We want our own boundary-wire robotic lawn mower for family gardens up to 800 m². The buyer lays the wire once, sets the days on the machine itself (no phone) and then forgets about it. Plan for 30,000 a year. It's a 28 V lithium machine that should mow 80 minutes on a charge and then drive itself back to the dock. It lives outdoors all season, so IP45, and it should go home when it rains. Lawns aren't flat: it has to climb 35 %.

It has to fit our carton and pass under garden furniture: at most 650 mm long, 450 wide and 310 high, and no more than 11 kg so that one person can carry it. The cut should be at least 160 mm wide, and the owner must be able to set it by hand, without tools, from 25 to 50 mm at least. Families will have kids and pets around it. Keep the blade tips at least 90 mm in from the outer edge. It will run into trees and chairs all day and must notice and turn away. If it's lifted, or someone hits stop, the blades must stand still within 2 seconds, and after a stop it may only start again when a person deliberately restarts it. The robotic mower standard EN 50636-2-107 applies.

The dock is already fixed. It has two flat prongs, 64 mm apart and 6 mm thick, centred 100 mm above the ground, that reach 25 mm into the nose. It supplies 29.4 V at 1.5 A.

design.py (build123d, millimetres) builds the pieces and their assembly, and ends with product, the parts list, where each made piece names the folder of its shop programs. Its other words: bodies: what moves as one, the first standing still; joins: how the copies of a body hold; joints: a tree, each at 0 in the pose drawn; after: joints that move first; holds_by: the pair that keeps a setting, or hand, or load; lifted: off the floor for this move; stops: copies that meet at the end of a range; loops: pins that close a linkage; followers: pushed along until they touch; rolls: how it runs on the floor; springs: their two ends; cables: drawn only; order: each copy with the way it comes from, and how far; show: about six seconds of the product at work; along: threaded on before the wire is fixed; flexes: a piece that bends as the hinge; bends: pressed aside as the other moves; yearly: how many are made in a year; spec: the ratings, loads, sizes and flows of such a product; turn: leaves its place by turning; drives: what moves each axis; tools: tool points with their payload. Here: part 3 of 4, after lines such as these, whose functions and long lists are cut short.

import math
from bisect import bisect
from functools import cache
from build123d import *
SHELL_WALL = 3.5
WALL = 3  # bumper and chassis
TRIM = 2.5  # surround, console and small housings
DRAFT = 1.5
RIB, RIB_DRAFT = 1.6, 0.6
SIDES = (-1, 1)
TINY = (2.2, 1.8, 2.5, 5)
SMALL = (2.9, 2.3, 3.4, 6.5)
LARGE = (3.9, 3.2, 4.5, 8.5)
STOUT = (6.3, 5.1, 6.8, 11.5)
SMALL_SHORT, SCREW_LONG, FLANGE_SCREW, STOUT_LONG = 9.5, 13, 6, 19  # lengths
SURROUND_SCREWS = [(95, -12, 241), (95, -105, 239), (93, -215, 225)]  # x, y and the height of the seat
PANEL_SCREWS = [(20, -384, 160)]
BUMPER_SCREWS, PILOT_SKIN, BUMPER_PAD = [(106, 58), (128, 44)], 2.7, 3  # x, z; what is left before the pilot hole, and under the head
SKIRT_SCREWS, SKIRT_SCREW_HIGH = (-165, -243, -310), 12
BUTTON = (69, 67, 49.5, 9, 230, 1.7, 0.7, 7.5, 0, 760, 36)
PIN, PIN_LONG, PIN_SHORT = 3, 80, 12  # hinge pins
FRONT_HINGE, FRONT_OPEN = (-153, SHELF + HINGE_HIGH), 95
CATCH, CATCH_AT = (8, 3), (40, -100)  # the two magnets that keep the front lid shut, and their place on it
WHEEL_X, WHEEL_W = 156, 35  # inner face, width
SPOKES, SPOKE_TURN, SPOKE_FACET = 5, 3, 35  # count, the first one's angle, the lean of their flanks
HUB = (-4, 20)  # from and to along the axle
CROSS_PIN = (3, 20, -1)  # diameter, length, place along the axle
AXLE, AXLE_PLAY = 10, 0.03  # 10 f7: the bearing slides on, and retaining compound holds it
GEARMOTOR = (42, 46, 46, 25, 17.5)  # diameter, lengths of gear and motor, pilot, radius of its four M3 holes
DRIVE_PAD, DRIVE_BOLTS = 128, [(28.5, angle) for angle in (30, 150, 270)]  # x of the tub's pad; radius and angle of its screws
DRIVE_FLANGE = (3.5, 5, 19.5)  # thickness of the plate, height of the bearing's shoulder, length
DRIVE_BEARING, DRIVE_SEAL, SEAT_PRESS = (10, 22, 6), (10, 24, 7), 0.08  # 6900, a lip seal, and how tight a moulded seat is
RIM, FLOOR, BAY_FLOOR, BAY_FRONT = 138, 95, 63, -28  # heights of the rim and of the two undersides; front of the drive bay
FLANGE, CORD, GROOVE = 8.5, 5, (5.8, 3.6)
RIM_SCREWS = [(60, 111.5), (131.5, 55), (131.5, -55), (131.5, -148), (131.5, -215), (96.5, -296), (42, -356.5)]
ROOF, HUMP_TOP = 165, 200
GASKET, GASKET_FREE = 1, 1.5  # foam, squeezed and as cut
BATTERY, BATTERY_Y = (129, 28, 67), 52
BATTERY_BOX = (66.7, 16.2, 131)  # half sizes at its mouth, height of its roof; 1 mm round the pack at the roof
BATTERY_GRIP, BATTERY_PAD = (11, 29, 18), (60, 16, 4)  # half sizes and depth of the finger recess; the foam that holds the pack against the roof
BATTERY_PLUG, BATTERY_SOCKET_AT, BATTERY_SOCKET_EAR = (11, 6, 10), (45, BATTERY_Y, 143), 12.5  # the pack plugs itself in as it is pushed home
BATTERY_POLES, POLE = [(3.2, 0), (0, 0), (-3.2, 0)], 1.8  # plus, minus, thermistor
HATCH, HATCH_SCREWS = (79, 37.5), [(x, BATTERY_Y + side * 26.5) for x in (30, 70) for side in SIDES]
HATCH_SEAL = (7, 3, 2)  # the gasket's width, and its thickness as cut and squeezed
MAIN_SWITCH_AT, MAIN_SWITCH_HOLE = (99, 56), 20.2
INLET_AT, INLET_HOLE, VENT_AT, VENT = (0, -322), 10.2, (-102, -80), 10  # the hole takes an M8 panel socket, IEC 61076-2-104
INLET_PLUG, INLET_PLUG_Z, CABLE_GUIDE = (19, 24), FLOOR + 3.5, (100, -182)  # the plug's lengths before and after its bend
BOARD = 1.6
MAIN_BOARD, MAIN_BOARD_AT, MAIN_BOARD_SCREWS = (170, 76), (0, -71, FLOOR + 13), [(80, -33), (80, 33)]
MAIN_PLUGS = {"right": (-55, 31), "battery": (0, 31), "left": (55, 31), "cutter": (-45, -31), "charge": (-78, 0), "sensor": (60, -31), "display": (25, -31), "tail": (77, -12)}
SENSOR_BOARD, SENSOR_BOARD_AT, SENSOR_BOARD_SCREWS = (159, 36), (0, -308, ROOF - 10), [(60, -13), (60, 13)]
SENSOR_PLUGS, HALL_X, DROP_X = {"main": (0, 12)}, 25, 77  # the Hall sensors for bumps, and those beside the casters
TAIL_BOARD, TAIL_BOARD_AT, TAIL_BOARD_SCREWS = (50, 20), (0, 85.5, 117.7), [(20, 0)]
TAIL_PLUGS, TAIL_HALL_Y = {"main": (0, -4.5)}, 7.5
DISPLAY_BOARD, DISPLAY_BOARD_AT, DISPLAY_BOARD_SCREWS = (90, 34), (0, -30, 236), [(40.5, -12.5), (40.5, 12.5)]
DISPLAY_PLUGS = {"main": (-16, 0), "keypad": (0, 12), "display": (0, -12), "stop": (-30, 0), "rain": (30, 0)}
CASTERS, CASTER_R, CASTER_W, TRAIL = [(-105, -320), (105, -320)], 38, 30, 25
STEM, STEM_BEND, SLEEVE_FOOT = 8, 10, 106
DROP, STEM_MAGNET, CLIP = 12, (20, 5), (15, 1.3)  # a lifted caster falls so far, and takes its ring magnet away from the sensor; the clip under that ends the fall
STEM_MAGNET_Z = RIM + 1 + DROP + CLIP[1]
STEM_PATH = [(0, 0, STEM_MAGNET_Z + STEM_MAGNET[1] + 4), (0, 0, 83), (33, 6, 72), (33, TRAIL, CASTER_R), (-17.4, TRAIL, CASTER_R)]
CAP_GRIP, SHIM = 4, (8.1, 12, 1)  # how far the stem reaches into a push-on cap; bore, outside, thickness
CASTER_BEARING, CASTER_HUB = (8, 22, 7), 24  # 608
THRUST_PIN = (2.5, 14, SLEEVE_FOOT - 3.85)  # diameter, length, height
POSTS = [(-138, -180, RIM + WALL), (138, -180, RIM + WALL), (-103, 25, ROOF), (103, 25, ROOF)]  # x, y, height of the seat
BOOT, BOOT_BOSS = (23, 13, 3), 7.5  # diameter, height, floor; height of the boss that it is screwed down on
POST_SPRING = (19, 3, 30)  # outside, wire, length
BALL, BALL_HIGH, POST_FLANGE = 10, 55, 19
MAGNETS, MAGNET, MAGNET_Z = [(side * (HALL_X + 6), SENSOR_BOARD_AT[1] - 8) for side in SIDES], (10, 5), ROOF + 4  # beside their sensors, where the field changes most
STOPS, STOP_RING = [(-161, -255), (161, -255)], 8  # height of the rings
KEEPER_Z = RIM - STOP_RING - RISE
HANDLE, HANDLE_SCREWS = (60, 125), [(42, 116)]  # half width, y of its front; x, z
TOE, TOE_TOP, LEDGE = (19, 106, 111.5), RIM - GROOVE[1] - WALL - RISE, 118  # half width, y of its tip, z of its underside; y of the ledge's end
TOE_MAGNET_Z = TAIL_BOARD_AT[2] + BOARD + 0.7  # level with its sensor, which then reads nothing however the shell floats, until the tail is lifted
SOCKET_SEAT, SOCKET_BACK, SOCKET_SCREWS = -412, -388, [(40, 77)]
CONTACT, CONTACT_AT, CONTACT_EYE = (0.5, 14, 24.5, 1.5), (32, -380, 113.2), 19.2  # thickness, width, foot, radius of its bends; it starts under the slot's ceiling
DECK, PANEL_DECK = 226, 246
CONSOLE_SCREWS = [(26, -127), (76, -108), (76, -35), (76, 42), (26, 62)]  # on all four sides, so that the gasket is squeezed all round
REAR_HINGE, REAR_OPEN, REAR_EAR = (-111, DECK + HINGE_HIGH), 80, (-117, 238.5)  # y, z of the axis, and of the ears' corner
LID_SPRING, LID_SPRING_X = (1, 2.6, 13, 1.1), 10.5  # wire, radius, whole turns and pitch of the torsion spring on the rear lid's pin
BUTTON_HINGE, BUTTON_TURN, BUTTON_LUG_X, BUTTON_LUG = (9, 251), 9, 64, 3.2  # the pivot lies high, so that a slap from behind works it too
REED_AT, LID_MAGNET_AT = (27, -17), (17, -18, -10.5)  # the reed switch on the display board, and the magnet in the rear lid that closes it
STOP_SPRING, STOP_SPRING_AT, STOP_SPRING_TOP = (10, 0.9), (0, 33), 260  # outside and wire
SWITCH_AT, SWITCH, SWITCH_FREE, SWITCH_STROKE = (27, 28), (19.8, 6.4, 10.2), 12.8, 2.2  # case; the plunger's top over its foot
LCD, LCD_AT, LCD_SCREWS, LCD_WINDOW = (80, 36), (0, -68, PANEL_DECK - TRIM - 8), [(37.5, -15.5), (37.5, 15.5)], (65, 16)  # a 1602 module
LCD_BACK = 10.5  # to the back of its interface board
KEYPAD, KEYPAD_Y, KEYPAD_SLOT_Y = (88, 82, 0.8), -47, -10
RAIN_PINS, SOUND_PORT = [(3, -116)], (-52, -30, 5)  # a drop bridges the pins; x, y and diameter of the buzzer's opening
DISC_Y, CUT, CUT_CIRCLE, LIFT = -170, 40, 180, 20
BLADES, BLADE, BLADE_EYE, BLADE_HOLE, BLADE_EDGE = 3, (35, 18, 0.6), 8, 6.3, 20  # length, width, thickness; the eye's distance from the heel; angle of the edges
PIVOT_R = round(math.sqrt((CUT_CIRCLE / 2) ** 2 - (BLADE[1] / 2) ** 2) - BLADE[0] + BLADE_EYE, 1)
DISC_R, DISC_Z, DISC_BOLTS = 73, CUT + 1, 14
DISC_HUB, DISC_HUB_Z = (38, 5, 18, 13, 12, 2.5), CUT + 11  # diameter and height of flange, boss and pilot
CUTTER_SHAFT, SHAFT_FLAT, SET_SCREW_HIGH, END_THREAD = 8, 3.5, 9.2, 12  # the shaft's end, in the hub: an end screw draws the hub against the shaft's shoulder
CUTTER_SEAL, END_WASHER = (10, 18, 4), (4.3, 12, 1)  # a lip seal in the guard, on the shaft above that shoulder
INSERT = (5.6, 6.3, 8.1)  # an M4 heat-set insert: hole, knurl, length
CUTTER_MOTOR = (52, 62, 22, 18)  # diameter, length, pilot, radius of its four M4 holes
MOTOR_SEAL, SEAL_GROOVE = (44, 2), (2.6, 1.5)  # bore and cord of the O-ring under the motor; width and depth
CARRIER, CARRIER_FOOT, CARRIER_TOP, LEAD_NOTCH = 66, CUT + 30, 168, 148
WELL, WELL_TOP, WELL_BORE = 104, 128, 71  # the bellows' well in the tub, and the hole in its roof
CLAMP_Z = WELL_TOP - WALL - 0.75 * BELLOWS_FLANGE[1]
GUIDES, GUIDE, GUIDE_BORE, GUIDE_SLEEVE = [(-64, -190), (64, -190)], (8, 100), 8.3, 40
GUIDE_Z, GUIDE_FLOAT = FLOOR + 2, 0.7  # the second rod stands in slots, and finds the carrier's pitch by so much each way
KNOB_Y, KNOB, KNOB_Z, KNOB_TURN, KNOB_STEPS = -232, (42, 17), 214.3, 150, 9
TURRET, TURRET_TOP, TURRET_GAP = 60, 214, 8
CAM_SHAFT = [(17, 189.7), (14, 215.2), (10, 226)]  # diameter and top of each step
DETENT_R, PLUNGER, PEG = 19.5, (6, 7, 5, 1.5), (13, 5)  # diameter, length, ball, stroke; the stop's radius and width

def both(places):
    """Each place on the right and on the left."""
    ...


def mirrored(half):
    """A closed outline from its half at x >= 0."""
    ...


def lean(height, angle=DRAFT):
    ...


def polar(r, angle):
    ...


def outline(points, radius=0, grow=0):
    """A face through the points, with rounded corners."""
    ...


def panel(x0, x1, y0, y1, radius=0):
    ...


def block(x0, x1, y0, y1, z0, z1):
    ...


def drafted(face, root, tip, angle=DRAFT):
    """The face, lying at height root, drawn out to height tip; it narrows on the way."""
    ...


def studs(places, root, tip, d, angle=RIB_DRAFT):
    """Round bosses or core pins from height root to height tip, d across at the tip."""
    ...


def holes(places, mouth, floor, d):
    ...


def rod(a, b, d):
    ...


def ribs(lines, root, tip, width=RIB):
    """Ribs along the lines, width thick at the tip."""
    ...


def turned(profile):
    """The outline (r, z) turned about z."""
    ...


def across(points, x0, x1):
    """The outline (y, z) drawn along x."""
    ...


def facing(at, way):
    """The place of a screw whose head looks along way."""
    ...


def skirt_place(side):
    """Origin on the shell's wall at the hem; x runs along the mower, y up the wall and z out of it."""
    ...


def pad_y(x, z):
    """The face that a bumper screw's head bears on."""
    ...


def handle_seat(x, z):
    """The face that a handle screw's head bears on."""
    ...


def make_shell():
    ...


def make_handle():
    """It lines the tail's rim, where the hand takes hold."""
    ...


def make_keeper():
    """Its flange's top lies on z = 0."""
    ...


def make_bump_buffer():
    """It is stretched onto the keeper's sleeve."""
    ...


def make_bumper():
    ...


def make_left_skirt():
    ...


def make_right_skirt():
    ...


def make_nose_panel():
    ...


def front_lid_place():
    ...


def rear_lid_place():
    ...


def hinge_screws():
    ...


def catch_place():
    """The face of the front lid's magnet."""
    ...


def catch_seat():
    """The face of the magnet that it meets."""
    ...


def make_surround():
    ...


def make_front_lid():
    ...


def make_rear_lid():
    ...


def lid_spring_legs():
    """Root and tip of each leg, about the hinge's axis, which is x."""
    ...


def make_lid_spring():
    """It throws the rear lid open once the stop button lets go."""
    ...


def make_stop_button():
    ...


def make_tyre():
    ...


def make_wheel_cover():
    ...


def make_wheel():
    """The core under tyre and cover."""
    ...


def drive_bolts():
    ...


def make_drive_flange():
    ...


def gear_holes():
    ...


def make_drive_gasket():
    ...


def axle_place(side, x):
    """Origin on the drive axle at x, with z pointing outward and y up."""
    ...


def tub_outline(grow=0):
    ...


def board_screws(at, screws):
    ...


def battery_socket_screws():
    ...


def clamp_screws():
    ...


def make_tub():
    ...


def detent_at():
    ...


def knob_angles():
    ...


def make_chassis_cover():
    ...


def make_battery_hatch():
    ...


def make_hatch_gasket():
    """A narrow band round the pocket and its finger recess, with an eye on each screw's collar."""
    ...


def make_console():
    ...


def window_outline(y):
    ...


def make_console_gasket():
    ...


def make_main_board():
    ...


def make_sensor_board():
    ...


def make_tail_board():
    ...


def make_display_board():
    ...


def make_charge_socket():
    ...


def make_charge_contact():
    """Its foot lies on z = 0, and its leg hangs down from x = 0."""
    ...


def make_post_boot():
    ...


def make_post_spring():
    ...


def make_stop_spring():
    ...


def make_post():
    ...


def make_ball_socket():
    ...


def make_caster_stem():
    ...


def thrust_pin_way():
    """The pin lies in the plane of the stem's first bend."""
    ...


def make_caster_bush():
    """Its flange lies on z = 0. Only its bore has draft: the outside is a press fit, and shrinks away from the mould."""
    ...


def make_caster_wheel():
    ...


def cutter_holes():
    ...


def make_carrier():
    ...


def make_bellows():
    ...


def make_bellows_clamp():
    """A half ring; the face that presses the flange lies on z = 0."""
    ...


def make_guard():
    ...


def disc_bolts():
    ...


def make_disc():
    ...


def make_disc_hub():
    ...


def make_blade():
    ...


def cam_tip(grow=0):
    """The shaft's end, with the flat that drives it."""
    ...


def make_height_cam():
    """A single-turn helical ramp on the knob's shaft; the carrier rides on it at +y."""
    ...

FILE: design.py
def detent_notches():
    deep = PLUNGER[3] - PLUNGER[2] / 2 + TURRET_TOP - KNOB_Z + PLUNGER[2] / 2 / math.sin(math.radians(50))
    return [Rot(0, 0, a - 90) * across([(-lean(deep + 1, 50), -1), (lean(deep + 1, 50), -1), (0, deep)], KNOB[0] / 2 - 5, KNOB[0] / 2 + 5) for a in knob_angles()]


def make_knob():
    d, high = KNOB
    seat = CAM_SHAFT[2][1] - KNOB_Z
    with BuildPart() as knob:
        add(studs([(0, 0)], 0, high, d - 1, DRAFT))
        chamfer(knob.edges().sort_by(Axis.Z)[-1], 1.2)
        add([*studs([polar(d / 2 - 1.2, 30 * k - 90) for k in range(1, 12)], 0, high - 2, 3.6, DRAFT), drafted(outline([(-3, 1.5 - d / 2), (3, 1.5 - d / 2), (0.8, -d / 2 - 3), (-0.8, -d / 2 - 3)]), 0, high - 2)])
        add(studs([(0, 0)], 0, high - TRIM, d - 7, DRAFT), mode=Mode.SUBTRACT)
        add([*studs([(0, 0)], high - 1, CAM_SHAFT[1][1] - KNOB_Z, 15), *ribs([((0, -6), (0, 2 - d / 2))], high - 1, 2.4, WALL)])
        add([Pos(0, 0, -KNOB_Z) * cam_tip(0.05), *holes([(0, 0)], seat, high, SMALL[2]), *holes([(0, 0)], high, seat + TRIM, 7)], mode=Mode.SUBTRACT)
        add(detent_notches(), mode=Mode.SUBTRACT)
    return knob.part


# ---------------------------------------------------------------- bought parts

def screw(d, long, head, high, tip, shoulder=None):
    """A pan head with a cross recess; its shank points to -z."""
    neck = [(d / 2, -shoulder[1]), (shoulder[0] / 2, -shoulder[1]), (shoulder[0] / 2, 0)] if shoulder else [(d / 2, 0)]
    with BuildPart() as part:
        add(turned([(0, -long), (tip[0] / 2, -long), (d / 2, tip[1] - long), *neck, (head / 2, 0), (head / 2, high * 0.5), (min(head * 0.32, d * 0.8), high), (0, high)]))
        with Locations((0, 0, high)):
            Box(d * 0.9, d * 0.2, high * 1.1, mode=Mode.SUBTRACT)
            Box(d * 0.2, d * 0.9, high * 1.1, mode=Mode.SUBTRACT)
    return part.part


def make_tapping_screw(size, long):
    return screw(size[0], long, 1.9 * size[0], 0.83 * size[0], (0.2 * size[0], 0.8 * size[0]))


def make_machine_screw(d, long):
    return screw(d, long, {3: 5.6, 4: 8}[d], {3: 2.4, 4: 3.1}[d], (0.77 * d, 0.12 * d))


def make_flange_screw():
    return screw(SMALL[0], FLANGE_SCREW, 10, 2.2, (1.8, 0.8))


def make_blade_screw():
    return screw(4, 9, 10, 2, (3.1, 0.5), (BLADE_HOLE - 0.3, DISC_Z - CUT))


def ring(bore, outside, z0, z1, edge=0):
    with BuildPart() as part:
        with BuildSketch(Plane.XY.offset(z0)):
            Circle(outside / 2)
            if bore:
                Circle(bore / 2, mode=Mode.SUBTRACT)
        extrude(amount=z1 - z0)
        if edge:
            chamfer(part.edges().filter_by(GeomType.CIRCLE).group_by(SortBy.RADIUS)[-1], edge)
    return part.part


def make_dowel(d, long):
    return ring(0, d, 0, long, d / 10)


def make_inner_ring(bore, outside, wide):
    return ring(bore, bore + 0.32 * (outside - bore), 0, wide)


def make_outer_ring(bore, outside, wide):
    return ring(bore + 0.32 * (outside - bore) + 0.1, outside, 0, wide, 0.3)


def make_shaft_seal(bore, outside, wide):
    r, k = bore / 2, wide / 7
    with BuildPart() as seal:
        add(turned([(outside / 2, 0), (outside / 2, wide - 0.4), (outside / 2 - 0.4, wide), (r + 0.8 * k, wide), (r, 2 * k), (r + 0.8 * k, k), (r + 2.4 * k, k), (r + 2.4 * k, 5.4 * k),
                    (outside / 2 - 1.6 * k, 5.4 * k), (outside / 2 - 1.6 * k, 0)]))
    return seal.part


def make_lock_nut():
    with BuildPart() as nut:
        add([hexagon(13, 6.8, 8), turned([(4, 6.8), (6.1, 6.8), (5.2, 9.2), (4, 9.2)])])
    return nut.part


def make_set_screw():
    with BuildPart() as part:
        add(turned([(0, -5), (1.55, -5), (2, -4.5), (2, 0), (0, 0)]))
        with BuildSketch():
            RegularPolygon(1, 6, major_radius=False)
        extrude(amount=-2, mode=Mode.SUBTRACT)
    return part.part


def make_axle_cap():
    with BuildPart() as cap:
        add(turned([(STEM / 2, 0), (8, 0), (8, 2), (6.5, 4.8), (3.5, 6), (0, 6.3), (0, 4.9), (STEM / 2, 4.9)]))
    return cap.part


def make_o_ring(bore, cord):
    with BuildPart() as part:
        Torus((bore + cord) / 2, cord / 2)
    return part.part


def make_cord():
    path = tub_outline(CORD / 2 + lean(GROOVE[1] / 2)).outer_wire()
    with BuildPart() as cord:
        with BuildSketch(Plane(path @ 0, z_dir=path % 0)):
            Circle(CORD / 2)
        sweep(path=path)
    return cord.part


def make_gear_case():
    """Its face lies on z = 0."""
    d, gear, _, pilot, _ = GEARMOTOR
    with BuildPart() as case:
        add(turned([(0, -gear), (d / 2, -gear), (d / 2, -0.5), (d / 2 - 0.5, 0), (pilot / 2, 0), (pilot / 2, 2), (AXLE / 2 + 0.03, 2), (AXLE / 2 + 0.03, -12), (15.1, -12), (15.1, -20.2), (0, -20.2)]))
        add(holes(gear_holes(), 0, -9, 3), mode=Mode.SUBTRACT)
    return case.part


def make_drive_motor():
    d, gear, long, *_ = GEARMOTOR
    with BuildPart() as motor:
        add(turned([(0, -gear), (d / 2 - 0.5, -gear), (d / 2 - 0.5, 8 - gear - long), (d / 2, 8 - gear - long), (d / 2, 1 - gear - long), (d / 2 - 1, -gear - long), (0, -gear - long)]))
    return motor.part


def wheel_from_gear():
    """From the gearbox's face to the wheel's inner face."""
    return WHEEL_X - DRIVE_PAD - GASKET


def make_drive_shaft():
    z, (pin, _, at), r = wheel_from_gear(), CROSS_PIN, (AXLE - AXLE_PLAY) / 2
    with BuildPart() as shaft:
        add(turned([(0, -20.1), (15, -20.1), (15, -12.1), (r, -12.1), (r, z + HUB[1] - 0.15), (4, z + HUB[1] - 0.15), (4, z + HUB[1] + 12.3), (3.3, z + HUB[1] + 13), (0, z + HUB[1] + 13)]))
        add(rod((-AXLE, 0, z + at), (AXLE, 0, z + at), pin), mode=Mode.SUBTRACT)
    return shaft.part


def make_cutter_stator():
    d, long, pilot, _ = CUTTER_MOTOR
    bore = CUTTER_SEAL[0] / 2 + 0.03
    with BuildPart() as stator:
        add(turned([(bore, -2), (pilot / 2, -2), (pilot / 2, 0), (d / 2, 0), (d / 2, long - 2), (d / 2 - 2, long), (0, long), (0, long - 3), (bore, long - 3), (bore, long - 12), (13.5, long - 12), (13.5, 10), (bore, 10)]))
        add(holes(cutter_holes(), 0, 8, 4), mode=Mode.SUBTRACT)
    return stator.part


def shaft_tip():
    """From the motor's face; the shaft ends just inside the hub."""
    return DISC_HUB_Z - DISC_HUB[5] + 0.5 - CARRIER_FOOT - WALL


def make_cutter_rotor():
    long, r, journal, tip = CUTTER_MOTOR[1], CUTTER_SHAFT / 2, CUTTER_SEAL[0] / 2, shaft_tip()
    shoulder = DISC_HUB_Z + DISC_HUB[3] - CARRIER_FOOT - WALL
    with BuildPart() as rotor:
        add(turned([(0, tip), (r - 0.4, tip), (r, tip + 0.4), (r, shoulder), (journal - 0.2, shoulder), (journal, shoulder + 0.6), (journal, 10.1), (13, 10.1), (13, long - 12.1), (journal, long - 12.1),
                    (journal, long - 4), (0, long - 4)]))
        add([block(SHAFT_FLAT, r, -r, r, tip, shoulder - 0.5), *holes([(0, 0)], tip, tip + END_THREAD, 4)], mode=Mode.SUBTRACT)
    return rotor.part


def make_battery():
    with BuildPart() as pack:
        Box(*BATTERY, align=(Align.CENTER, Align.CENTER, Align.MIN))
        fillet(pack.edges().filter_by(Axis.Z), 6)
        add(drafted(Pos(BATTERY_SOCKET_AT[0], 0) * battery_plug_outline(), BATTERY[2], BATTERY[2] + BATTERY_PLUG[2], 0))
        chamfer(pack.edges().group_by(Axis.Z)[-1], 0.6)
        add(holes([(BATTERY_SOCKET_AT[0] + x, y) for x, y in BATTERY_POLES], BATTERY[2] + BATTERY_PLUG[2], BATTERY[2] + 3, POLE), mode=Mode.SUBTRACT)
    return pack.part


def make_battery_pad():
    long, wide, thick = BATTERY_PAD
    with BuildPart() as pad:
        Box(long, wide, thick, align=(Align.CENTER, Align.CENTER, Align.MAX))
    return pad.part


def battery_plug_outline(grow=0):
    """Two cut corners key it."""
    x, y = BATTERY_PLUG[0] / 2, BATTERY_PLUG[1] / 2
    return outline(mirrored([(x, -y), (x, y - 2), (x - 2, y)]), 0, grow)


def make_battery_socket():
    """Its ears lie on z = 0, and the pack's plug comes from below."""
    ear = BATTERY_SOCKET_EAR
    with BuildPart() as socket:
        add([drafted(panel(-ear - 4, ear + 4, -4.5, 4.5, 3), 0, 2, 0), block(-7.5, 7.5, -4.5, 4.5, -8.5, 0)])
        add([drafted(battery_plug_outline(0.4), -8.5, -1.5, 0), drafted(battery_plug_outline(1.3), -8.5, -6.9, 30), *holes(BATTERY_POLES, -2, 2, POLE), *holes(both([(ear, 0)]), 0, 2, SMALL[2])], mode=Mode.SUBTRACT)
    return socket.part


def make_main_switch():
    """Its bezel lies on z = 0 and its rocker stands above it."""
    r = MAIN_SWITCH_HOLE / 2 - 0.1
    with BuildPart() as switch:
        add(turned([(0, -16), (r - 0.5, -16), (r, -15), (r, 0), (11.5, 0), (11.5, 1.4), (10, 2), (0, 2)]))
        add([across([(s * (r - 1), -WALL - 0.05), (s * (r + 0.55), -WALL - 0.05), (s * r, -WALL - 5), (s * (r - 1), -WALL - 5)], -2, 2) for s in SIDES])
        add(across([(-7, 1), (7, 1), (7, 5.5), (0, 3.2), (-7, 2.6)], -8, 8) & holes([(0, 0)], 0, 7, 15)[0])
        add([block(-2.4, 2.4, s * 3.5 - 0.4, s * 3.5 + 0.4, -23, -16) for s in SIDES])
    return switch.part


def hexagon(flats, high, bore):
    with BuildPart() as nut:
        with BuildSketch():
            RegularPolygon(flats / 2, 6, major_radius=False)
            Circle(bore / 2, mode=Mode.SUBTRACT)
        extrude(amount=high)
    return nut.part


def make_inlet():
    """An M8 panel socket; its flange, with a rubber ring under it, lies on z = 0."""
    with BuildPart() as inlet:
        add(turned([(0, -12), (5, -12), (5, 0), (6.5, 0), (6.5, 2.6), (6.1, 3), (4, 3), (4, -4), (2.7, -4), (2.7, 2.5), (0, 2.5)]))
        add(holes([polar(1.7, 30 + 120 * k) for k in range(3)], -12, -15, 1.4))
    return inlet.part


def make_inlet_plug():
    """An angled M8 plug; its thread begins on z = 0, and the lead leaves along y."""
    bend, arm = INLET_PLUG
    with BuildPart() as plug:
        add(turned([(2.8, 0), (3.6, 0), (4, 0.4), (4, 6.5), (5, 6.5), (5, 11), (6.25, 11), (6.25, bend + 4.25), (4.25, bend + 6.25), (0, bend + 6.25), (0, 7), (2.8, 7)]))
        add([rod((0, 0, bend), (0, arm - 10, bend), 12), rod((0, arm - 10, bend), (0, arm, bend), 10.9)])
    return plug.part


def make_vent():
    r = VENT / 2
    with BuildPart() as vent:
        add(turned([(r - 1.3, -6), (r - 0.5, -6), (r + 0.35, -WALL - 0.6), (r + 0.35, -WALL - 0.02), (r - 0.05, -WALL - 0.02), (r - 0.05, 0), (8, 0), (8, 3), (6.5, 4.5), (0, 4.5), (0, 2), (r - 1.3, 2)]))
    return vent.part


def make_switch_case():
    long, wide, high = SWITCH
    with BuildPart() as case:
        Box(long, wide, high, align=(Align.CENTER, Align.CENTER, Align.MIN))
        add([block(x - 0.25, x + 0.25, -1.6, 1.6, -6.4, 0) for x in (-8, 0.8, 8)])
        add(holes([(-2.5, 0)], high, high - SWITCH_STROKE - 1.4, 2.1), mode=Mode.SUBTRACT)
    return case.part


def make_switch_plunger():
    return ring(0, 2, SWITCH[2] - 1.2, SWITCH_FREE, 0.3)


def make_plunger_body():
    d, long, ball, stroke = PLUNGER
    with BuildPart() as body:
        add(turned([(0, -long), (d / 2 - 0.4, -long), (d / 2, 0.6 - long), (d / 2, 0), (ball / 2 - 0.18, 0), (ball / 2 - 0.14, -0.05), (ball / 2 + 0.04, -0.6), (ball / 2 + 0.04, 1 - long), (0, 1 - long)]))
    return body.part


def make_plunger_ball():
    with BuildPart() as ball:
        with Locations((0, 0, PLUNGER[3] - PLUNGER[2] / 2)):
            Sphere(PLUNGER[2] / 2)
    return ball.part


def make_lcd():
    """The front of its board lies on z = 0."""
    with BuildPart() as lcd:
        add([drafted(panel(-LCD[0] / 2, LCD[0] / 2, -LCD[1] / 2, LCD[1] / 2), -BOARD, 0, 0), block(-35.6, 35.6, -12.1, 12.1, 0, 7.6), block(-33.8, 7.7, -1.7, 17.3, -LCD_BACK, -BOARD)])
        add(holes(both(LCD_SCREWS), 0, -BOARD, TINY[2]), mode=Mode.SUBTRACT)
    return lcd.part


def make_keypad():
    wide, long, t = KEYPAD
    with BuildPart() as keypad:
        with BuildSketch():
            RectangleRounded(wide, long, 10)
        extrude(amount=t)
        with BuildSketch(Plane.XY.offset(t)):
            with Locations((0, 15)):
                with GridLocations(19, 17, 4, 2):
                    RectangleRounded(14, 11, 3)
        extrude(amount=0.6)
        add(drafted(window_outline(LCD_AT[1] - KEYPAD_Y), 0, t, 0), mode=Mode.SUBTRACT)
    return keypad.part


def make_keypad_window():
    with BuildPart() as window:
        add(drafted(window_outline(LCD_AT[1] - KEYPAD_Y), 0, KEYPAD[2], 0))
    return window.part


def make_ring_terminal():
    with BuildPart() as terminal:
        add([ring(3.2, 6.5, 0, 0.6), block(-1.5, 1.5, 2.5, 9, 0, 0.6), rod((0, 7, 1.6), (0, 13, 1.6), 3.2)])
    return terminal.part


# ---------------------------------------------------------------- where the copies stand

UP, DOWN, AHEAD, BEHIND = (0, 0, 1), (0, 0, -1), (0, -1, 0), (0, 1, 0)
FLIP = Rot(0, 180, 0)
SIDE_NAMES = ("right", "left")
PAD = [axle_place(side, DRIVE_PAD) for side in SIDES]
GEAR = [axle_place(side, DRIVE_PAD + GASKET) for side in SIDES]
WHEEL = [axle_place(side, WHEEL_X) for side in SIDES]
CASTER_AXLE = [Pos(x, y + TRAIL, CASTER_R) * Rot(0, 90, 0) for x, y in CASTERS]
CUTTER = Pos(0, DISC_Y, 0)
BLADE_PLACES = [CUTTER * Rot(0, 0, 360 * k / BLADES) * Pos(PIVOT_R, 0, CUT) for k in range(BLADES)]
NOSE = Plane.XZ.location
CONTACTS = [Plane((side * CONTACT_AT[0], *CONTACT_AT[1:]), x_dir=DOWN, z_dir=BEHIND).location for side in SIDES]
TERMINALS = [at * Pos(CONTACT_EYE, 0, CONTACT[0]) * Rot(0, 0, 90 - 90 * side) for at, side in zip(CONTACTS, SIDES)]
HATCH_Z, BATTERY_Z, CONSOLE_Z = BAY_FLOOR - HATCH_SEAL[2], BATTERY_BOX[2] - BATTERY[2], HUMP_TOP + GASKET
END_WASHER_Z = DISC_HUB_Z - DISC_HUB[5] - END_WASHER[2]
LID_SPRING_AT = Pos(LID_SPRING_X, *REAR_HINGE)
SQUEEZE = (GASKET_FREE - GASKET) / 2

if __name__ == "__main__":
    large, small_long, small = make_tapping_screw(LARGE, SCREW_LONG), make_tapping_screw(SMALL, SCREW_LONG), make_tapping_screw(SMALL, SMALL_SHORT)
    tiny, flange_screw = make_tapping_screw(TINY, 6.5), make_flange_screw()
    gear_screw, motor_screw, disc_screw, blade_screw = make_machine_screw(3, 10), make_machine_screw(4, 12), make_machine_screw(4, 8), make_blade_screw()
    wheel, tyre, wheel_cover, flange, drive_gasket = make_wheel(), make_tyre(), make_wheel_cover(), make_drive_flange(), make_drive_gasket()
    gear_case, drive_motor, drive_shaft, seal, nut, washer = make_gear_case(), make_drive_motor(), make_drive_shaft(), make_shaft_seal(*DRIVE_SEAL), make_lock_nut(), ring(8.4, 16, 0, 1.6)
    drive_inner, drive_outer, cross_pin = make_inner_ring(*DRIVE_BEARING), make_outer_ring(*DRIVE_BEARING), make_dowel(*CROSS_PIN[:2])
    stem, caster_wheel, bush, cap, thrust_pin = make_caster_stem(), make_caster_wheel(), make_caster_bush(), make_axle_cap(), make_dowel(*THRUST_PIN[:2])
    caster_inner, caster_outer, shim, clip = make_inner_ring(*CASTER_BEARING), make_outer_ring(*CASTER_BEARING), ring(*SHIM[:2], 0, SHIM[2]), ring(STEM, CLIP[0], 0, CLIP[1])
    boot, spring, post, socket, magnet = make_post_boot(), make_post_spring(), make_post(), make_ball_socket(), ring(0, MAGNET[0], 0, MAGNET[1], 0.2)
    stem_magnet, catch = ring(STEM + 0.1, STEM_MAGNET[0], 0, STEM_MAGNET[1], 0.2), ring(0, CATCH[0], 0, CATCH[1], 0.2)
    keeper, buffer, keeper_screw, clamp = make_keeper(), make_bump_buffer(), make_tapping_screw(STOUT, STOUT_LONG), make_bellows_clamp()
    blade, guide, contact, terminal = make_blade(), make_dowel(*GUIDE), make_charge_contact(), make_ring_terminal()
    insert = ring(4, INSERT[0] + 0.05, -INSERT[2], 0)  # without the knurl that melts into the hole's wall
    long_pin, short_pin, pole = make_dowel(PIN, PIN_LONG), make_dowel(PIN, PIN_SHORT), ring(0, POLE, -7.5, 6, 0.3)
    seats = (-CASTER_HUB / 2, CASTER_HUB / 2 - CASTER_BEARING[2])
    assembly = Compound(children=[
        Pos(0, 0, 0) * make_tub(),  # Tub-1
        Pos(0, 0, 0) * make_chassis_cover(),  # Chassis cover-1
        Pos(0, 0, RIM - GROOVE[1] / 2) * make_cord(),  # Sealing cord-1
        *[Pos(x, y, RIM + WALL) * large for x, y in both(RIM_SCREWS)],  # Chassis screw
        Pos(0, BATTERY_Y, BATTERY_Z) * make_battery(),  # Battery-1
        Pos(0, BATTERY_Y, BATTERY_Z) * make_battery_pad(),  # Battery pad-1
        Pos(0, BATTERY_Y, HATCH_Z) * make_battery_hatch(),  # Battery hatch-1
        Pos(0, BATTERY_Y, (BAY_FLOOR + HATCH_Z - HATCH_SEAL[1]) / 2) * make_hatch_gasket(),  # Hatch gasket-1
        *[Pos(x, y, HATCH_Z - WALL) * FLIP * large for x, y in both(HATCH_SCREWS)],  # Hatch screw
        Pos(*MAIN_SWITCH_AT, BAY_FLOOR) * FLIP * make_main_switch(),  # Main switch-1
        Pos(*BATTERY_SOCKET_AT) * make_battery_socket(),  # Battery socket-1
        *[Pos(*BATTERY_SOCKET_AT) * Pos(x, y, 0) * pole for x, y in BATTERY_POLES],  # Battery contact
        *[Pos(x, y, BATTERY_SOCKET_AT[2] + 2) * small for x, y in battery_socket_screws()],  # Battery socket screw
        Pos(*INLET_AT, FLOOR) * FLIP * make_inlet(),  # Charge inlet-1
        Pos(*INLET_AT, FLOOR + WALL) * hexagon(12, 2.5, 10),  # Inlet nut-1
        Pos(*INLET_AT, INLET_PLUG_Z) * Rot(180, 0, 0) * make_inlet_plug(),  # Charge plug-1
        Pos(*VENT_AT, ROOF) * make_vent(),  # Vent-1
        Pos(*MAIN_BOARD_AT) * make_main_board(),  # Main board-1
        *[Pos(x, y, MAIN_BOARD_AT[2] + BOARD) * small for x, y in board_screws(MAIN_BOARD_AT, MAIN_BOARD_SCREWS)],  # Main board screw
        Pos(*SENSOR_BOARD_AT) * FLIP * make_sensor_board(),  # Sensor board-1
        *[Pos(x, y, SENSOR_BOARD_AT[2] - BOARD) * FLIP * small for x, y in board_screws(SENSOR_BOARD_AT, SENSOR_BOARD_SCREWS)],  # Sensor board screw
        Pos(*TAIL_BOARD_AT) * make_tail_board(),  # Tail board-1
        *[Pos(x, y, TAIL_BOARD_AT[2] + BOARD) * small for x, y in board_screws(TAIL_BOARD_AT, TAIL_BOARD_SCREWS)],  # Tail board screw

        *[at * flange for at in GEAR],  # Drive flange
        *[at * Pos(0, 0, -SQUEEZE) * drive_gasket for at in PAD],  # Drive gasket
        *[at * Pos(x, y, DRIVE_FLANGE[0]) * large for at in GEAR for x, y in drive_bolts()],  # Drive screw
        *[at * gear_case for at in GEAR],  # Drive gearbox
        *[at * drive_motor for at in GEAR],  # Drive motor
        *[at * drive_shaft for at in GEAR],  # Drive shaft
        *[at * Pos(x, y, DRIVE_FLANGE[0]) * gear_screw for at in GEAR for x, y in gear_holes()],  # Gearbox screw
        *[at * Pos(0, 0, DRIVE_FLANGE[1]) * drive_outer for at in GEAR],  # Drive bearing outer
        *[at * Pos(0, 0, DRIVE_FLANGE[1]) * drive_inner for at in GEAR],  # Drive bearing inner
        *[at * Pos(0, 0, DRIVE_FLANGE[1] + DRIVE_BEARING[2] + 0.5) * seal for at in GEAR],  # Shaft seal
        *[at * Pos(-CROSS_PIN[1] / 2, 0, CROSS_PIN[2]) * Rot(0, 90, 0) * cross_pin for at in WHEEL],  # Cross pin
        *[at * wheel for at in WHEEL],  # Wheel
        *[at * tyre for at in WHEEL],  # Tyre
        *[at * Pos(0, 0, HUB[1]) * washer for at in WHEEL],  # Wheel washer
        *[at * Pos(0, 0, HUB[1] + 1.6) * nut for at in WHEEL],  # Wheel nut
        *[at * Rot(0, 0, SPOKE_TURN) * wheel_cover for at in WHEEL],  # Wheel cover

        *[at * bush for x, y in CASTERS for at in (Pos(x, y, RIM), Pos(x, y, SLEEVE_FOOT) * FLIP)],  # Caster bush
        *[Pos(x, y, 0) * stem for x, y in CASTERS],  # Caster stem
        *[facing(Vector(x, y, THRUST_PIN[2]) - thrust_pin_way() * THRUST_PIN[1] / 2, thrust_pin_way()) * thrust_pin for x, y in CASTERS],  # Thrust pin
        *[Pos(x, y, SLEEVE_FOOT - 2.6) * washer for x, y in CASTERS],  # Thrust washer
        *[Pos(x, y, STEM_MAGNET_Z - CLIP[1]) * clip for x, y in CASTERS],  # Stem clip
        *[Pos(x, y, STEM_MAGNET_Z) * stem_magnet for x, y in CASTERS],  # Stem magnet
        *[Pos(x, y, STEM_PATH[0][2] - CAP_GRIP) * cap for x, y in CASTERS],  # Stem cap
        *[at * caster_wheel for at in CASTER_AXLE],  # Caster wheel
        *[at * Pos(0, 0, z) * caster_outer for at in CASTER_AXLE for z in seats],  # Caster bearing outer
        *[at * Pos(0, 0, z) * caster_inner for at in CASTER_AXLE for z in seats],  # Caster bearing inner
        *[at * Pos(0, 0, z) * shim for at in CASTER_AXLE for z in (-CASTER_HUB / 2 - SHIM[2], CASTER_HUB / 2)],  # Caster shim
        *[at * Pos(0, 0, CASTER_HUB / 2 + SHIM[2]) * clip for at in CASTER_AXLE],  # Axle clip
        *[at * Pos(0, 0, STEM_PATH[-1][0] + CAP_GRIP) * FLIP * cap for at in CASTER_AXLE],  # Axle cap

        *[Pos(x, y, GUIDE_Z) * guide for x, y in GUIDES],  # Guide rod
        Pos(0, KNOB_Y, 0) * make_height_cam(),  # Height cam-1
        Pos(0, KNOB_Y, TURRET_TOP - 1.4) * make_o_ring(CAM_SHAFT[1][0] - 0.4, 2),  # Knob seal-1
        Pos(0, KNOB_Y, KNOB_Z) * make_knob(),  # Knob-1
        Pos(0, KNOB_Y, CAM_SHAFT[2][1] + TRIM) * small,  # Knob screw-1
        Pos(*detent_at(), TURRET_TOP) * make_plunger_body(),  # Detent body-1
        Pos(*detent_at(), TURRET_TOP) * make_plunger_ball(),  # Detent ball-1
        CUTTER * make_carrier(),  # Motor carrier-1
        CUTTER * Pos(0, 0, CARRIER_FOOT) * make_bellows(),  # Bellows-1
        *[CUTTER * Pos(0, 0, CLAMP_Z) * Rot(0, 0, angle) * clamp for angle in (180, 0)],  # Bellows clamp
        *[Pos(x, y, WELL_TOP) * small for x, y in clamp_screws()],  # Clamp screw
        CUTTER * Pos(0, 0, CARRIER_FOOT + WALL - SEAL_GROOVE[1] / 2) * make_o_ring(*MOTOR_SEAL),  # Motor seal-1
        CUTTER * Pos(0, 0, CARRIER_FOOT) * make_guard(),  # Blade guard-1
        CUTTER * Pos(0, 0, CARRIER_FOOT - CUTTER_SEAL[2]) * make_shaft_seal(*CUTTER_SEAL),  # Cutter seal-1
        CUTTER * Pos(0, 0, CARRIER_FOOT + WALL) * make_cutter_stator(),  # Cutter stator-1
        CUTTER * Pos(0, 0, CARRIER_FOOT + WALL) * make_cutter_rotor(),  # Cutter rotor-1
        *[CUTTER * Pos(x, y, CARRIER_FOOT - WALL) * FLIP * motor_screw for x, y in cutter_holes()],  # Cutter motor screw
        CUTTER * Pos(0, 0, DISC_HUB_Z) * make_disc_hub(),  # Disc hub-1
        CUTTER * Pos(SHAFT_FLAT + 5, 0, DISC_HUB_Z + SET_SCREW_HIGH) * Rot(0, 90, 0) * make_set_screw(),  # Set screw-1
        CUTTER * Pos(0, 0, END_WASHER_Z) * ring(*END_WASHER[:2], 0, END_WASHER[2]),  # End washer-1
        CUTTER * Pos(0, 0, END_WASHER_Z) * FLIP * make_machine_screw(4, 10),  # End screw-1
        CUTTER * Pos(0, 0, DISC_Z) * make_disc(),  # Cutting disc-1
        *[CUTTER * Pos(x, y, DISC_HUB_Z - WALL) * FLIP * disc_screw for x, y in disc_bolts()],  # Disc screw
        *[at * Pos(0, 0, DISC_Z - CUT) * FLIP * insert for at in BLADE_PLACES],  # Blade insert
        *[at * blade for at in BLADE_PLACES],  # Blade
        *[at * FLIP * blade_screw for at in BLADE_PLACES],  # Blade screw

        Pos(0, 0, 0) * make_console(),  # Console-1
        Pos(0, 0, HUMP_TOP - SQUEEZE) * make_console_gasket(),  # Console gasket-1
        *[Pos(x, y, CONSOLE_Z + WALL) * small_long for x, y in both(CONSOLE_SCREWS)],  # Console screw
        Pos(*LCD_AT) * make_lcd(),  # Display-1
        *[Pos(x, y, LCD_AT[2] - BOARD) * FLIP * tiny for x, y in board_screws(LCD_AT, LCD_SCREWS)],  # Display screw
        Pos(*DISPLAY_BOARD_AT) * FLIP * make_display_board(),  # Display board-1
        *[Pos(x, y, DISPLAY_BOARD_AT[2] - BOARD) * FLIP * small for x, y in board_screws(DISPLAY_BOARD_AT, DISPLAY_BOARD_SCREWS)],  # Display board screw
        Pos(0, KEYPAD_Y, PANEL_DECK) * make_keypad(),  # Keypad-1
        Pos(0, KEYPAD_Y, PANEL_DECK) * make_keypad_window(),  # Keypad window-1
        *[Pos(x, y, DECK - 8) * short_pin for x, y in both(RAIN_PINS)],  # Rain pin
        Pos(*SOUND_PORT[:2], PANEL_DECK) * ring(0, SOUND_PORT[2] + 5, 0, 0.4),  # Sound vent-1
        Pos(*SWITCH_AT, DECK) * make_switch_case(),  # Stop switch-1
        Pos(*SWITCH_AT, DECK) * Pos(-2.5, 0, 0) * make_switch_plunger(),  # Stop switch plunger-1
        Pos(*STOP_SPRING_AT, DECK) * make_stop_spring(),  # Stop spring-1
        Pos(0, 0, 0) * make_stop_button(),  # Stop button-1
        *[facing((side * (BUTTON[0] - PIN_SHORT), *BUTTON_HINGE), (side, 0, 0)) * short_pin for side in SIDES],  # Button pin
        rear_lid_place() * make_rear_lid(),  # Rear lid-1
        rear_lid_place() * Pos(*LID_MAGNET_AT) * magnet,  # Lid magnet-1
        LID_SPRING_AT * make_lid_spring(),  # Lid spring-1

        *[Pos(-PIN_LONG / 2, *hinge) * Rot(0, 90, 0) * long_pin for hinge in (REAR_HINGE, FRONT_HINGE)],  # Hinge pin

        *[Pos(*at) * boot for at in POSTS],  # Post boot
        *[Pos(x, y, z + BOOT_BOSS) * flange_screw for x, y, z in POSTS],  # Boot screw
        *[Pos(x, y, z + BOOT[2]) * spring for x, y, z in POSTS],  # Post spring
        *[Pos(x, y, z + BOOT[2] + POST_SPRING[2]) * post for x, y, z in POSTS],  # Post
        *[Pos(x, y, z + BALL_HIGH) * socket for x, y, z in POSTS],  # Ball socket
        Pos(0, 0, 0) * make_shell(),  # Shell-1
        *[Pos(x, y, MAGNET_Z) * magnet for x, y in MAGNETS],  # Magnet
        *[Pos(x, y, KEEPER_Z) * keeper for x, y in STOPS],  # Keeper
        *[Pos(x, y, KEEPER_Z) * buffer for x, y in STOPS],  # Bump buffer
        *[Pos(x, y, KEEPER_Z - WALL) * FLIP * keeper_screw for x, y in STOPS],  # Keeper screw
        Pos(0, 0, 0) * make_handle(),  # Handle-1
        facing((0, TOE[1] + TRIM, TOE_MAGNET_Z), BEHIND) * magnet,  # Tail magnet-1
        *[facing((x, handle_seat(x, z), z), BEHIND) * large for x, z in both(HANDLE_SCREWS)],  # Handle screw
        Pos(0, 0, 0) * make_surround(),  # Surround-1
        *[Pos(x, y, z - TRIM) * FLIP * small for x, y, z in both(SURROUND_SCREWS)],  # Surround screw
        front_lid_place() * make_front_lid(),  # Front lid-1
        *[at * catch for at in (catch_place(), Pos(catch_seat()) * FLIP)],  # Catch magnet
        *[Pos(x, y, FRONT_HINGE[1] + PIN / 2) * flange_screw for x, y in hinge_screws()],  # Hinge screw
        Pos(0, 0, 0) * make_nose_panel(),  # Nose panel-1
        *[Pos(x, y, z - TRIM) * FLIP * small for x, y, z in both(PANEL_SCREWS)],  # Panel screw
        Pos(0, 0, 0) * make_bumper(),  # Bumper-1
        *[Pos(x, pad_y(x, z), z) * Rot(-90 - RIB_DRAFT, 0, 0) * small for x, z in both(BUMPER_SCREWS)],  # Bumper screw
        skirt_place(-1) * make_right_skirt(),  # Right skirt-1
        skirt_place(1) * make_left_skirt(),  # Left skirt-1
        *[skirt_place(side) * Pos(side * y, SKIRT_SCREW_HIGH, -SHELL_WALL) * FLIP * flange_screw for side in SIDES for y in SKIRT_SCREWS],  # Skirt screw
        NOSE * make_charge_socket(),  # Charge socket-1
        *[facing((x, SOCKET_SEAT + TRIM, z), BEHIND) * small for x, z in both(SOCKET_SCREWS)],  # Socket screw
        *[at * contact for at in CONTACTS],  # Charge contact
        *[at * terminal for at in TERMINALS],  # Ring terminal
        *[at * Pos(0, 0, 0.6) * small for at in TERMINALS],  # Contact screw
    ])


# ---------------------------------------------------------------- the product

def made(name, material, finish, **more):
    return {name: {"folder": name.lower().replace(" ", "_"), "material": material, "finish": finish, **more}}


def bought(what, *names, **more):
    return {name: {"bought": what, **more} for name in names}


def copies(name, *numbers):
    """Copies by number; a single number gives the first so many."""
    return [f"{name}-{n}" for n in (range(1, numbers[0] + 1) if len(numbers) == 1 else numbers)]


def thread(d, pitch, start, end, male=False):
    return {"male": male, "d": d, "pitch": pitch, "from": list(start), "to": list(end)}


def put(names, way, travel, **more):
    return {"put": [names] if isinstance(names, str) else names, "from": list(way), "travel": travel, **more}


def cable(d, colour, *points):
    """Each point is a place and a heading, on the chassis unless a body is named first."""
    return {"d": d, "finish": f"{colour} rubber", "through": [[p[0], list(p[1]), list(p[2])] if isinstance(p[0], str) else ["chassis", list(p[0]), list(p[1])] for p in points]}


def plug(at, place, high=9, flipped=False):
    """The mouth of a plug on a board."""
    way = -1 if flipped else 1
    return at[0] + way * place[0], at[1] + place[1], at[2] + way * (BOARD + high)


def beside(point, x, y=0):
    return point[0] + x, point[1] + y, point[2]


def above(point, z):
    return point[0], point[1], point[2] + z


LIGHT, SILVER, BLACK, SMOKE = "#dcdcdf plastic", "#d0d0d3 plastic", "#2b2b2b plastic", "#5a5a5a plastic"
GEARMOTOR_NAME = "brushless gear motor 42 mm, 24 V 15 W, planetary 169:1, 32 rpm, 2.5 N m, with Hall sensors"
CUTTER_NAME = "brushless motor 52 mm, 24 V 50 W, 3000 rpm, 0.16 N m, with Hall sensors"
SWITCH_NAME = "sealed long-stroke microswitch 20 x 10 x 6.4, travel 2.2, 3 A, IP67"
PLUNGER_NAME = "press-fit ball plunger 6 x 7, knurled, stainless, 6 to 12 N"
INLET_NAME = "sealed M8 panel socket with its nut, A-coded, 3 poles, IP67, 60 V, 3 A"
BATTERY_SOCKET_NAME = "blind-mate battery socket, 3 poles, keyed, with two ears, 15 A"
STAINLESS = {"material": "stainless steel", "finish": "stainless steel"}
KEYPAD_NAME = "self-adhesive membrane keypad, 8 keys, with a clear window"
CASTER_BEARING_NAME = "sealed ball bearing 608-2RS, 8 x 22 x 7"
PAIR, FOUR = (1, 2), (1, 2, 3, 4)
BALLS = [[x, y, z + BALL_HIGH] for x, y, z in POSTS]
MAIN = {name: plug(MAIN_BOARD_AT, at) for name, at in MAIN_PLUGS.items()}
PANEL_PLUG = {name: plug(DISPLAY_BOARD_AT, at, 7, True) for name, at in DISPLAY_PLUGS.items()}
SENSOR_PLUG, TAIL_PLUG = plug(SENSOR_BOARD_AT, SENSOR_PLUGS["main"], 7, True), plug(TAIL_BOARD_AT, TAIL_PLUGS["main"], 7)
KEYPAD_PLUG = beside(plug(DISPLAY_BOARD_AT, DISPLAY_PLUGS["keypad"], 1, True), 0, 3.5)
LID_SPRING_TIPS = [list((LID_SPRING_AT * Pos(tip)).position) for _, tip in lid_spring_legs()]
BATTERY_TAGS = [above(beside(BATTERY_SOCKET_AT, x, y), 6) for x, y in BATTERY_POLES]
SWITCH_TABS = [(MAIN_SWITCH_AT[0], MAIN_SWITCH_AT[1] + side * 3.5, BAY_FLOOR + 23) for side in SIDES]
MOTOR_END = DRIVE_PAD + GASKET - GEARMOTOR[1] - GEARMOTOR[2]
CUTTER_END = CARRIER_FOOT + WALL + CUTTER_MOTOR[1]

product = {
    "name": "Robotic lawn mower, 28 V, 800 m2",
    "yearly": 30000,
    "pieces": {
        **made("Shell", "ASA", LIGHT), **made("Surround", "ASA", SILVER), **made("Nose panel", "PC", "#080808 plastic"),
        **made("Front lid", "PC", "#6a6a6a plastic"), **made("Rear lid", "PC", SMOKE), **made("Stop button", "ASA", "#f8502e plastic"),
        **made("Bumper", "PP", BLACK), **made("Left skirt", "PP", BLACK), **made("Right skirt", "PP", BLACK), **made("Charge socket", "PP-GF30", "#3c3c3c plastic"),
        **made("Charge contact", "phosphor bronze", "nickel"),
        **made("Wheel", "PP-GF30", BLACK), **made("Tyre", "TPE", "#262626 rubber"), **made("Wheel cover", "ASA", "#e8e8e8 plastic"),
        **made("Drive flange", "PA6-GF30", BLACK), **made("Drive gasket", "foam", "black foam"),
        **made("Tub", "PP-GF30", "#3a3a3c plastic"), **made("Chassis cover", "PP-GF30", "#3a3a3c plastic"), **made("Console", "ASA", "#222222 plastic"),
        **made("Battery hatch", "PP-GF30", BLACK), **made("Hatch gasket", "foam", "black foam"), **made("Console gasket", "foam", "black foam"),
        **made("Main board", "FR4", "green"), **made("Sensor board", "FR4", "green"), **made("Tail board", "FR4", "green"), **made("Display board", "FR4", "green"),
        **made("Caster stem", "stainless steel 304", "stainless steel"), **made("Caster wheel", "PA6", BLACK), **made("Caster bush", "acetal (POM)", "#8a8a80 plastic"),
        **made("Motor carrier", "PP-GF30", BLACK), **made("Bellows", "rubber EPDM", "black rubber"), **made("Bellows clamp", "PP-GF30", BLACK), **made("Blade guard", "PP-GF30", BLACK),
        **made("Disc hub", "aluminium 6061-T6", "aluminium", threads=[*[thread(4, 0.7, (x, y, 0), (x, y, DISC_HUB[1])) for x, y in disc_bolts()], thread(4, 0.7, (DISC_HUB[2] / 2, 0, SET_SCREW_HIGH), (CUTTER_SHAFT / 2, 0, SET_SCREW_HIGH))]),
        **made("Cutting disc", "PA6-GF30", BLACK), **made("Blade", "stainless steel 420", "stainless steel"),
        **made("Height cam", "acetal (POM)", "white plastic"), **made("Knob", "acetal (POM)", BLACK),
        **made("Post", "acetal (POM)", "white plastic"), **made("Post boot", "rubber EPDM", "black rubber"), **made("Ball socket", "TPU", "black rubber"),
        **made("Post spring", "stainless steel 304", "stainless steel"), **made("Stop spring", "stainless steel 304", "stainless steel"), **made("Lid spring", "stainless steel 304", "stainless steel"),
        **made("Handle", "ASA", BLACK), **made("Keeper", "PA6-GF30", BLACK), **made("Bump buffer", "rubber EPDM", "black rubber"),

        **bought(GEARMOTOR_NAME, "Drive gearbox", material="steel", finish="blackened steel", grams=320, threads=[thread(3, 0.5, (x, y, 0), (x, y, -9)) for x, y in gear_holes()]),
        **bought(GEARMOTOR_NAME, "Drive motor", material="steel", finish="zinc steel", grams=270),
        **bought(GEARMOTOR_NAME, "Drive shaft", material="steel", finish="steel", grams=85, threads=[thread(8, 1.25, (0, 0, wheel_from_gear() + HUB[1] + 13), (0, 0, wheel_from_gear() + HUB[1]), True)]),
        **bought(CUTTER_NAME, "Cutter stator", material="steel", finish="zinc steel", grams=390, threads=[thread(4, 0.7, (x, y, 0), (x, y, 8)) for x, y in cutter_holes()]),
        **bought(CUTTER_NAME, "Cutter rotor", material="steel", finish="steel", grams=160, threads=[thread(4, 0.7, (0, 0, shaft_tip()), (0, 0, shaft_tip() + END_THREAD))]),
        **bought("lithium-ion battery pack 7S 18650, 25.2 V (28 V max) 3.5 Ah, 10 A, with protection board, thermistor and a keyed plug", "Battery", material="PVC", finish="#2a5fc8 plastic", grams=400),
        **bought(BATTERY_SOCKET_NAME, "Battery socket", material="PA6", finish="#e0b020 plastic", grams=1.5), **bought(BATTERY_SOCKET_NAME, "Battery contact", material="brass", finish="gold", grams=0.3),
        **bought("sealed round rocker switch, hole 20, on-off, 10 A, IP65", "Main switch", material="PA6", finish="black plastic", grams=7),
        **bought(SWITCH_NAME, "Stop switch", material="pbt", finish="black plastic", grams=1.6), **bought(SWITCH_NAME, "Stop switch plunger", material="pbt", finish="red plastic", grams=0.02),
        **bought(PLUNGER_NAME, "Detent body", **STAINLESS, grams=0.8), **bought(PLUNGER_NAME, "Detent ball", material="hardened steel", finish="steel", grams=0.3),
        **bought("LCD module with I2C backpack 1602, 16 x 2, 80 x 36, 3.3 V", "Display", material="FR4", finish="#4a7a52 plastic", grams=38),
        **bought(KEYPAD_NAME, "Keypad", material="PET", finish="#777777 plastic", grams=7), **bought(KEYPAD_NAME, "Keypad window", material="PET", finish="clear", grams=1),
        **bought("silicone foam cord 5 mm", "Sealing cord", material="silicone", finish="#d8622a rubber", grams=16),
        **bought(INLET_NAME, "Charge inlet", material="brass", finish="nickel", grams=6, threads=[thread(10, 0.75, (0, 0, -12), (0, 0, 0), True), thread(8, 1, (0, 0, -4), (0, 0, 3))]),
        **bought(INLET_NAME, "Inlet nut", material="brass", finish="nickel", grams=1, threads=[thread(10, 0.75, (0, 0, 0), (0, 0, 2.5))]),
        **bought("sealed M8 cable plug, A-coded, 3 poles, angled, IP67, 60 V, 3 A", "Charge plug", material="PA6", finish="black plastic", grams=6, threads=[thread(8, 1, (0, 0, 0), (0, 0, 6.5), True)]),
        **bought("self-adhesive acoustic vent membrane, 10 mm, IP67", "Sound vent", material="PET", finish="black plastic", grams=0.03),
        **bought("self-adhesive foam pad 60 x 16 x 4", "Battery pad", material="foam", finish="black foam", grams=0.5),
        **bought("snap-in membrane vent, 10 mm, IP67", "Vent", material="PA6", finish="black plastic", grams=1.2),
        **bought("rotary shaft seal 10 x 24 x 7, type AS, nbr", "Shaft seal", material="rubber NBR", finish="black rubber", grams=3),
        **bought("rotary shaft seal 10 x 18 x 4, without a spring, nbr", "Cutter seal", material="rubber NBR", finish="black rubber", grams=1.2),
        **bought("push-on retaining clip with a domed cap, for an 8 mm axle, 16 x 6.3", "Stem cap", "Axle cap", material="spring steel", finish="zinc steel", grams=1.5),
        **bought("push-on retaining clip 8 x 15, stainless", "Axle clip", "Stem clip", material="spring steel", finish="stainless steel", grams=0.3), **bought("shim washer 8 x 12 x 1, stainless", "Caster shim", **STAINLESS, grams=0.5),
        **bought("self-sealing pan-head screw M3 x 10, with an O-ring under its head, stainless, thread-locked", "Gearbox screw", **STAINLESS, grams=0.9, threads=[thread(3, 0.5, (0, 0, 0), (0, 0, -10), True)]),
        **bought("self-sealing pan-head screw M4 x 12, with an O-ring under its head, stainless, thread-locked", "Cutter motor screw", **STAINLESS, grams=2.1, threads=[thread(4, 0.7, (0, 0, 0), (0, 0, -12), True)]),
        **bought("heat-set insert M4 x 8.1, knurled 6.3, for a 5.6 hole", "Blade insert", material="brass", finish="brass", grams=1, threads=[thread(4, 0.7, (0, 0, 0), (0, 0, -INSERT[2]))]),
        **bought("large washer ISO7093 M4, 12 x 1, stainless", "End washer", **STAINLESS, grams=0.8),
        **bought("ring magnet 20 x 8.1 x 5, magnetised along, neodymium, epoxy-coated", "Stem magnet", material="neodymium", finish="black paint", grams=10),
        **bought("ring terminal M3, 0.25 to 1 mm2", "Ring terminal", material="copper", finish="tin", grams=0.5),
        **bought("flange-head screw for plastics 2.9 x 6, stainless", "Skirt screw", "Hinge screw", "Boot screw", **STAINLESS, grams=1, threads=[thread(SMALL[0], -1.3, (0, 0, 0), (0, 0, -FLANGE_SCREW), True)]),
        **bought("shouldered blade screw M4 x 8, shoulder 6 x 1, thread-locked", "Blade screw", **STAINLESS, grams=1.8, threads=[thread(4, 0.7, (0, 0, -1), (0, 0, -9), True)]),
        **bought("BEARING 6900", "Drive bearing outer", "Drive bearing inner"),
        **bought(CASTER_BEARING_NAME, "Caster bearing outer", material="steel", finish="steel", grams=9), **bought(CASTER_BEARING_NAME, "Caster bearing inner", material="steel", finish="steel", grams=3),
        **bought("TAPPING 3.9x13", "Chassis screw", "Hatch screw", "Drive screw", "Handle screw", **STAINLESS), **bought("TAPPING 6.3x19", "Keeper screw", **STAINLESS), **bought("TAPPING 2.9x13", "Console screw", **STAINLESS),
        **bought("TAPPING 2.9x9.5", "Knob screw", "Surround screw", "Panel screw", "Bumper screw", "Socket screw", "Contact screw", "Clamp screw", **STAINLESS),
        **bought("TAPPING 2.9x9.5", "Main board screw", "Sensor board screw", "Tail board screw", "Display board screw", "Battery socket screw"), **bought("TAPPING 2.2x6.5", "Display screw"),
        # These three are bought with a locking patch, which their standard names leave out
        **bought("ISO7045 M4x10", "End screw", **STAINLESS), **bought("ISO7045 M4x8", "Disc screw", **STAINLESS), **bought("ISO4026 M4x5", "Set screw", **STAINLESS),
        **bought("ISO7040 M8", "Wheel nut", **STAINLESS), **bought("ISO7089 M8", "Wheel washer", "Thrust washer", **STAINLESS),
        **bought("MAGNET 10x5", "Magnet", "Tail magnet", "Lid magnet"), **bought("MAGNET 8x3", "Catch magnet"),
        **bought("ORING 14x2", "Knob seal"), **bought("ORING 44x2", "Motor seal"),
        **bought("ISO2338 3x20", "Cross pin"), **bought("ISO2338 3x12", "Rain pin", **STAINLESS), **bought("ISO2338 8x100", "Guide rod"), **bought("knurled hinge pin 3 x 12, stainless", "Button pin", **STAINLESS, grams=0.7),
        **bought("spring pin 2.5 x 14, stainless", "Thrust pin", material="spring steel", finish="stainless steel", grams=0.4),
        **bought("knurled hinge pin 3 x 80, stainless", "Hinge pin", **STAINLESS, grams=4.4),
    },
    "bodies": {
        "chassis": ["Tub-1"],
        **{f"{side} wheel": [f"{name}-{n}" for name in ("Wheel", "Tyre", "Wheel cover", "Wheel washer", "Wheel nut", "Cross pin", "Drive shaft", "Drive bearing inner")] for n, side in zip(PAIR, SIDE_NAMES)},
        **{f"{side} caster": [*[f"{name}-{n}" for name in ("Caster stem", "Thrust pin", "Thrust washer", "Stem clip", "Stem magnet", "Stem cap", "Axle cap", "Axle clip")],
                              *copies("Caster bearing inner", 2 * n - 1, 2 * n), *copies("Caster shim", 2 * n - 1, 2 * n)] for n, side in zip(PAIR, SIDE_NAMES)},
        **{f"{side} caster wheel": [f"Caster wheel-{n}", *copies("Caster bearing outer", 2 * n - 1, 2 * n)] for n, side in zip(PAIR, SIDE_NAMES)},
        "knob": ["Knob-1", "Height cam-1", "Knob screw-1"],
        "detent": ["Detent ball-1"],
        "carrier": ["Motor carrier-1", "Blade guard-1", "Cutter seal-1", "Cutter stator-1", "Motor seal-1", *copies("Cutter motor screw", 4)],
        "disc": ["Cutter rotor-1", "Disc hub-1", "Set screw-1", "End washer-1", "End screw-1", "Cutting disc-1", *copies("Disc screw", 3), *copies("Blade insert", BLADES), *copies("Blade screw", BLADES)],
        **{f"blade {n}": [f"Blade-{n}"] for n in range(1, BLADES + 1)},
        "stop button": ["Stop button-1"],
        "stop switch": ["Stop switch plunger-1"],
        "rear lid": ["Rear lid-1", "Lid magnet-1"],
        **{f"spring {n}": [f"Post spring-{n}"] for n in FOUR},
        **{f"post {n}": [f"Post-{n}"] for n in FOUR},
        "shell": ["Shell-1", "Surround-1", "Nose panel-1", "Bumper-1", "Left skirt-1", "Right skirt-1", "Charge socket-1", "Hinge pin-2", *copies("Ball socket", 4), *copies("Magnet", 2),
                  *copies("Surround screw", 6), *copies("Hinge screw", 2), *copies("Panel screw", 2), *copies("Bumper screw", 4), *copies("Skirt screw", 6), *copies("Socket screw", 2),
                  *copies("Charge contact", 2), *copies("Ring terminal", 2), *copies("Contact screw", 2), "Catch magnet-2",
                  *copies("Keeper", 2), *copies("Bump buffer", 2), *copies("Keeper screw", 2), "Handle-1", "Tail magnet-1", *copies("Handle screw", 2)],
        "front lid": ["Front lid-1", "Catch magnet-1"],
    },
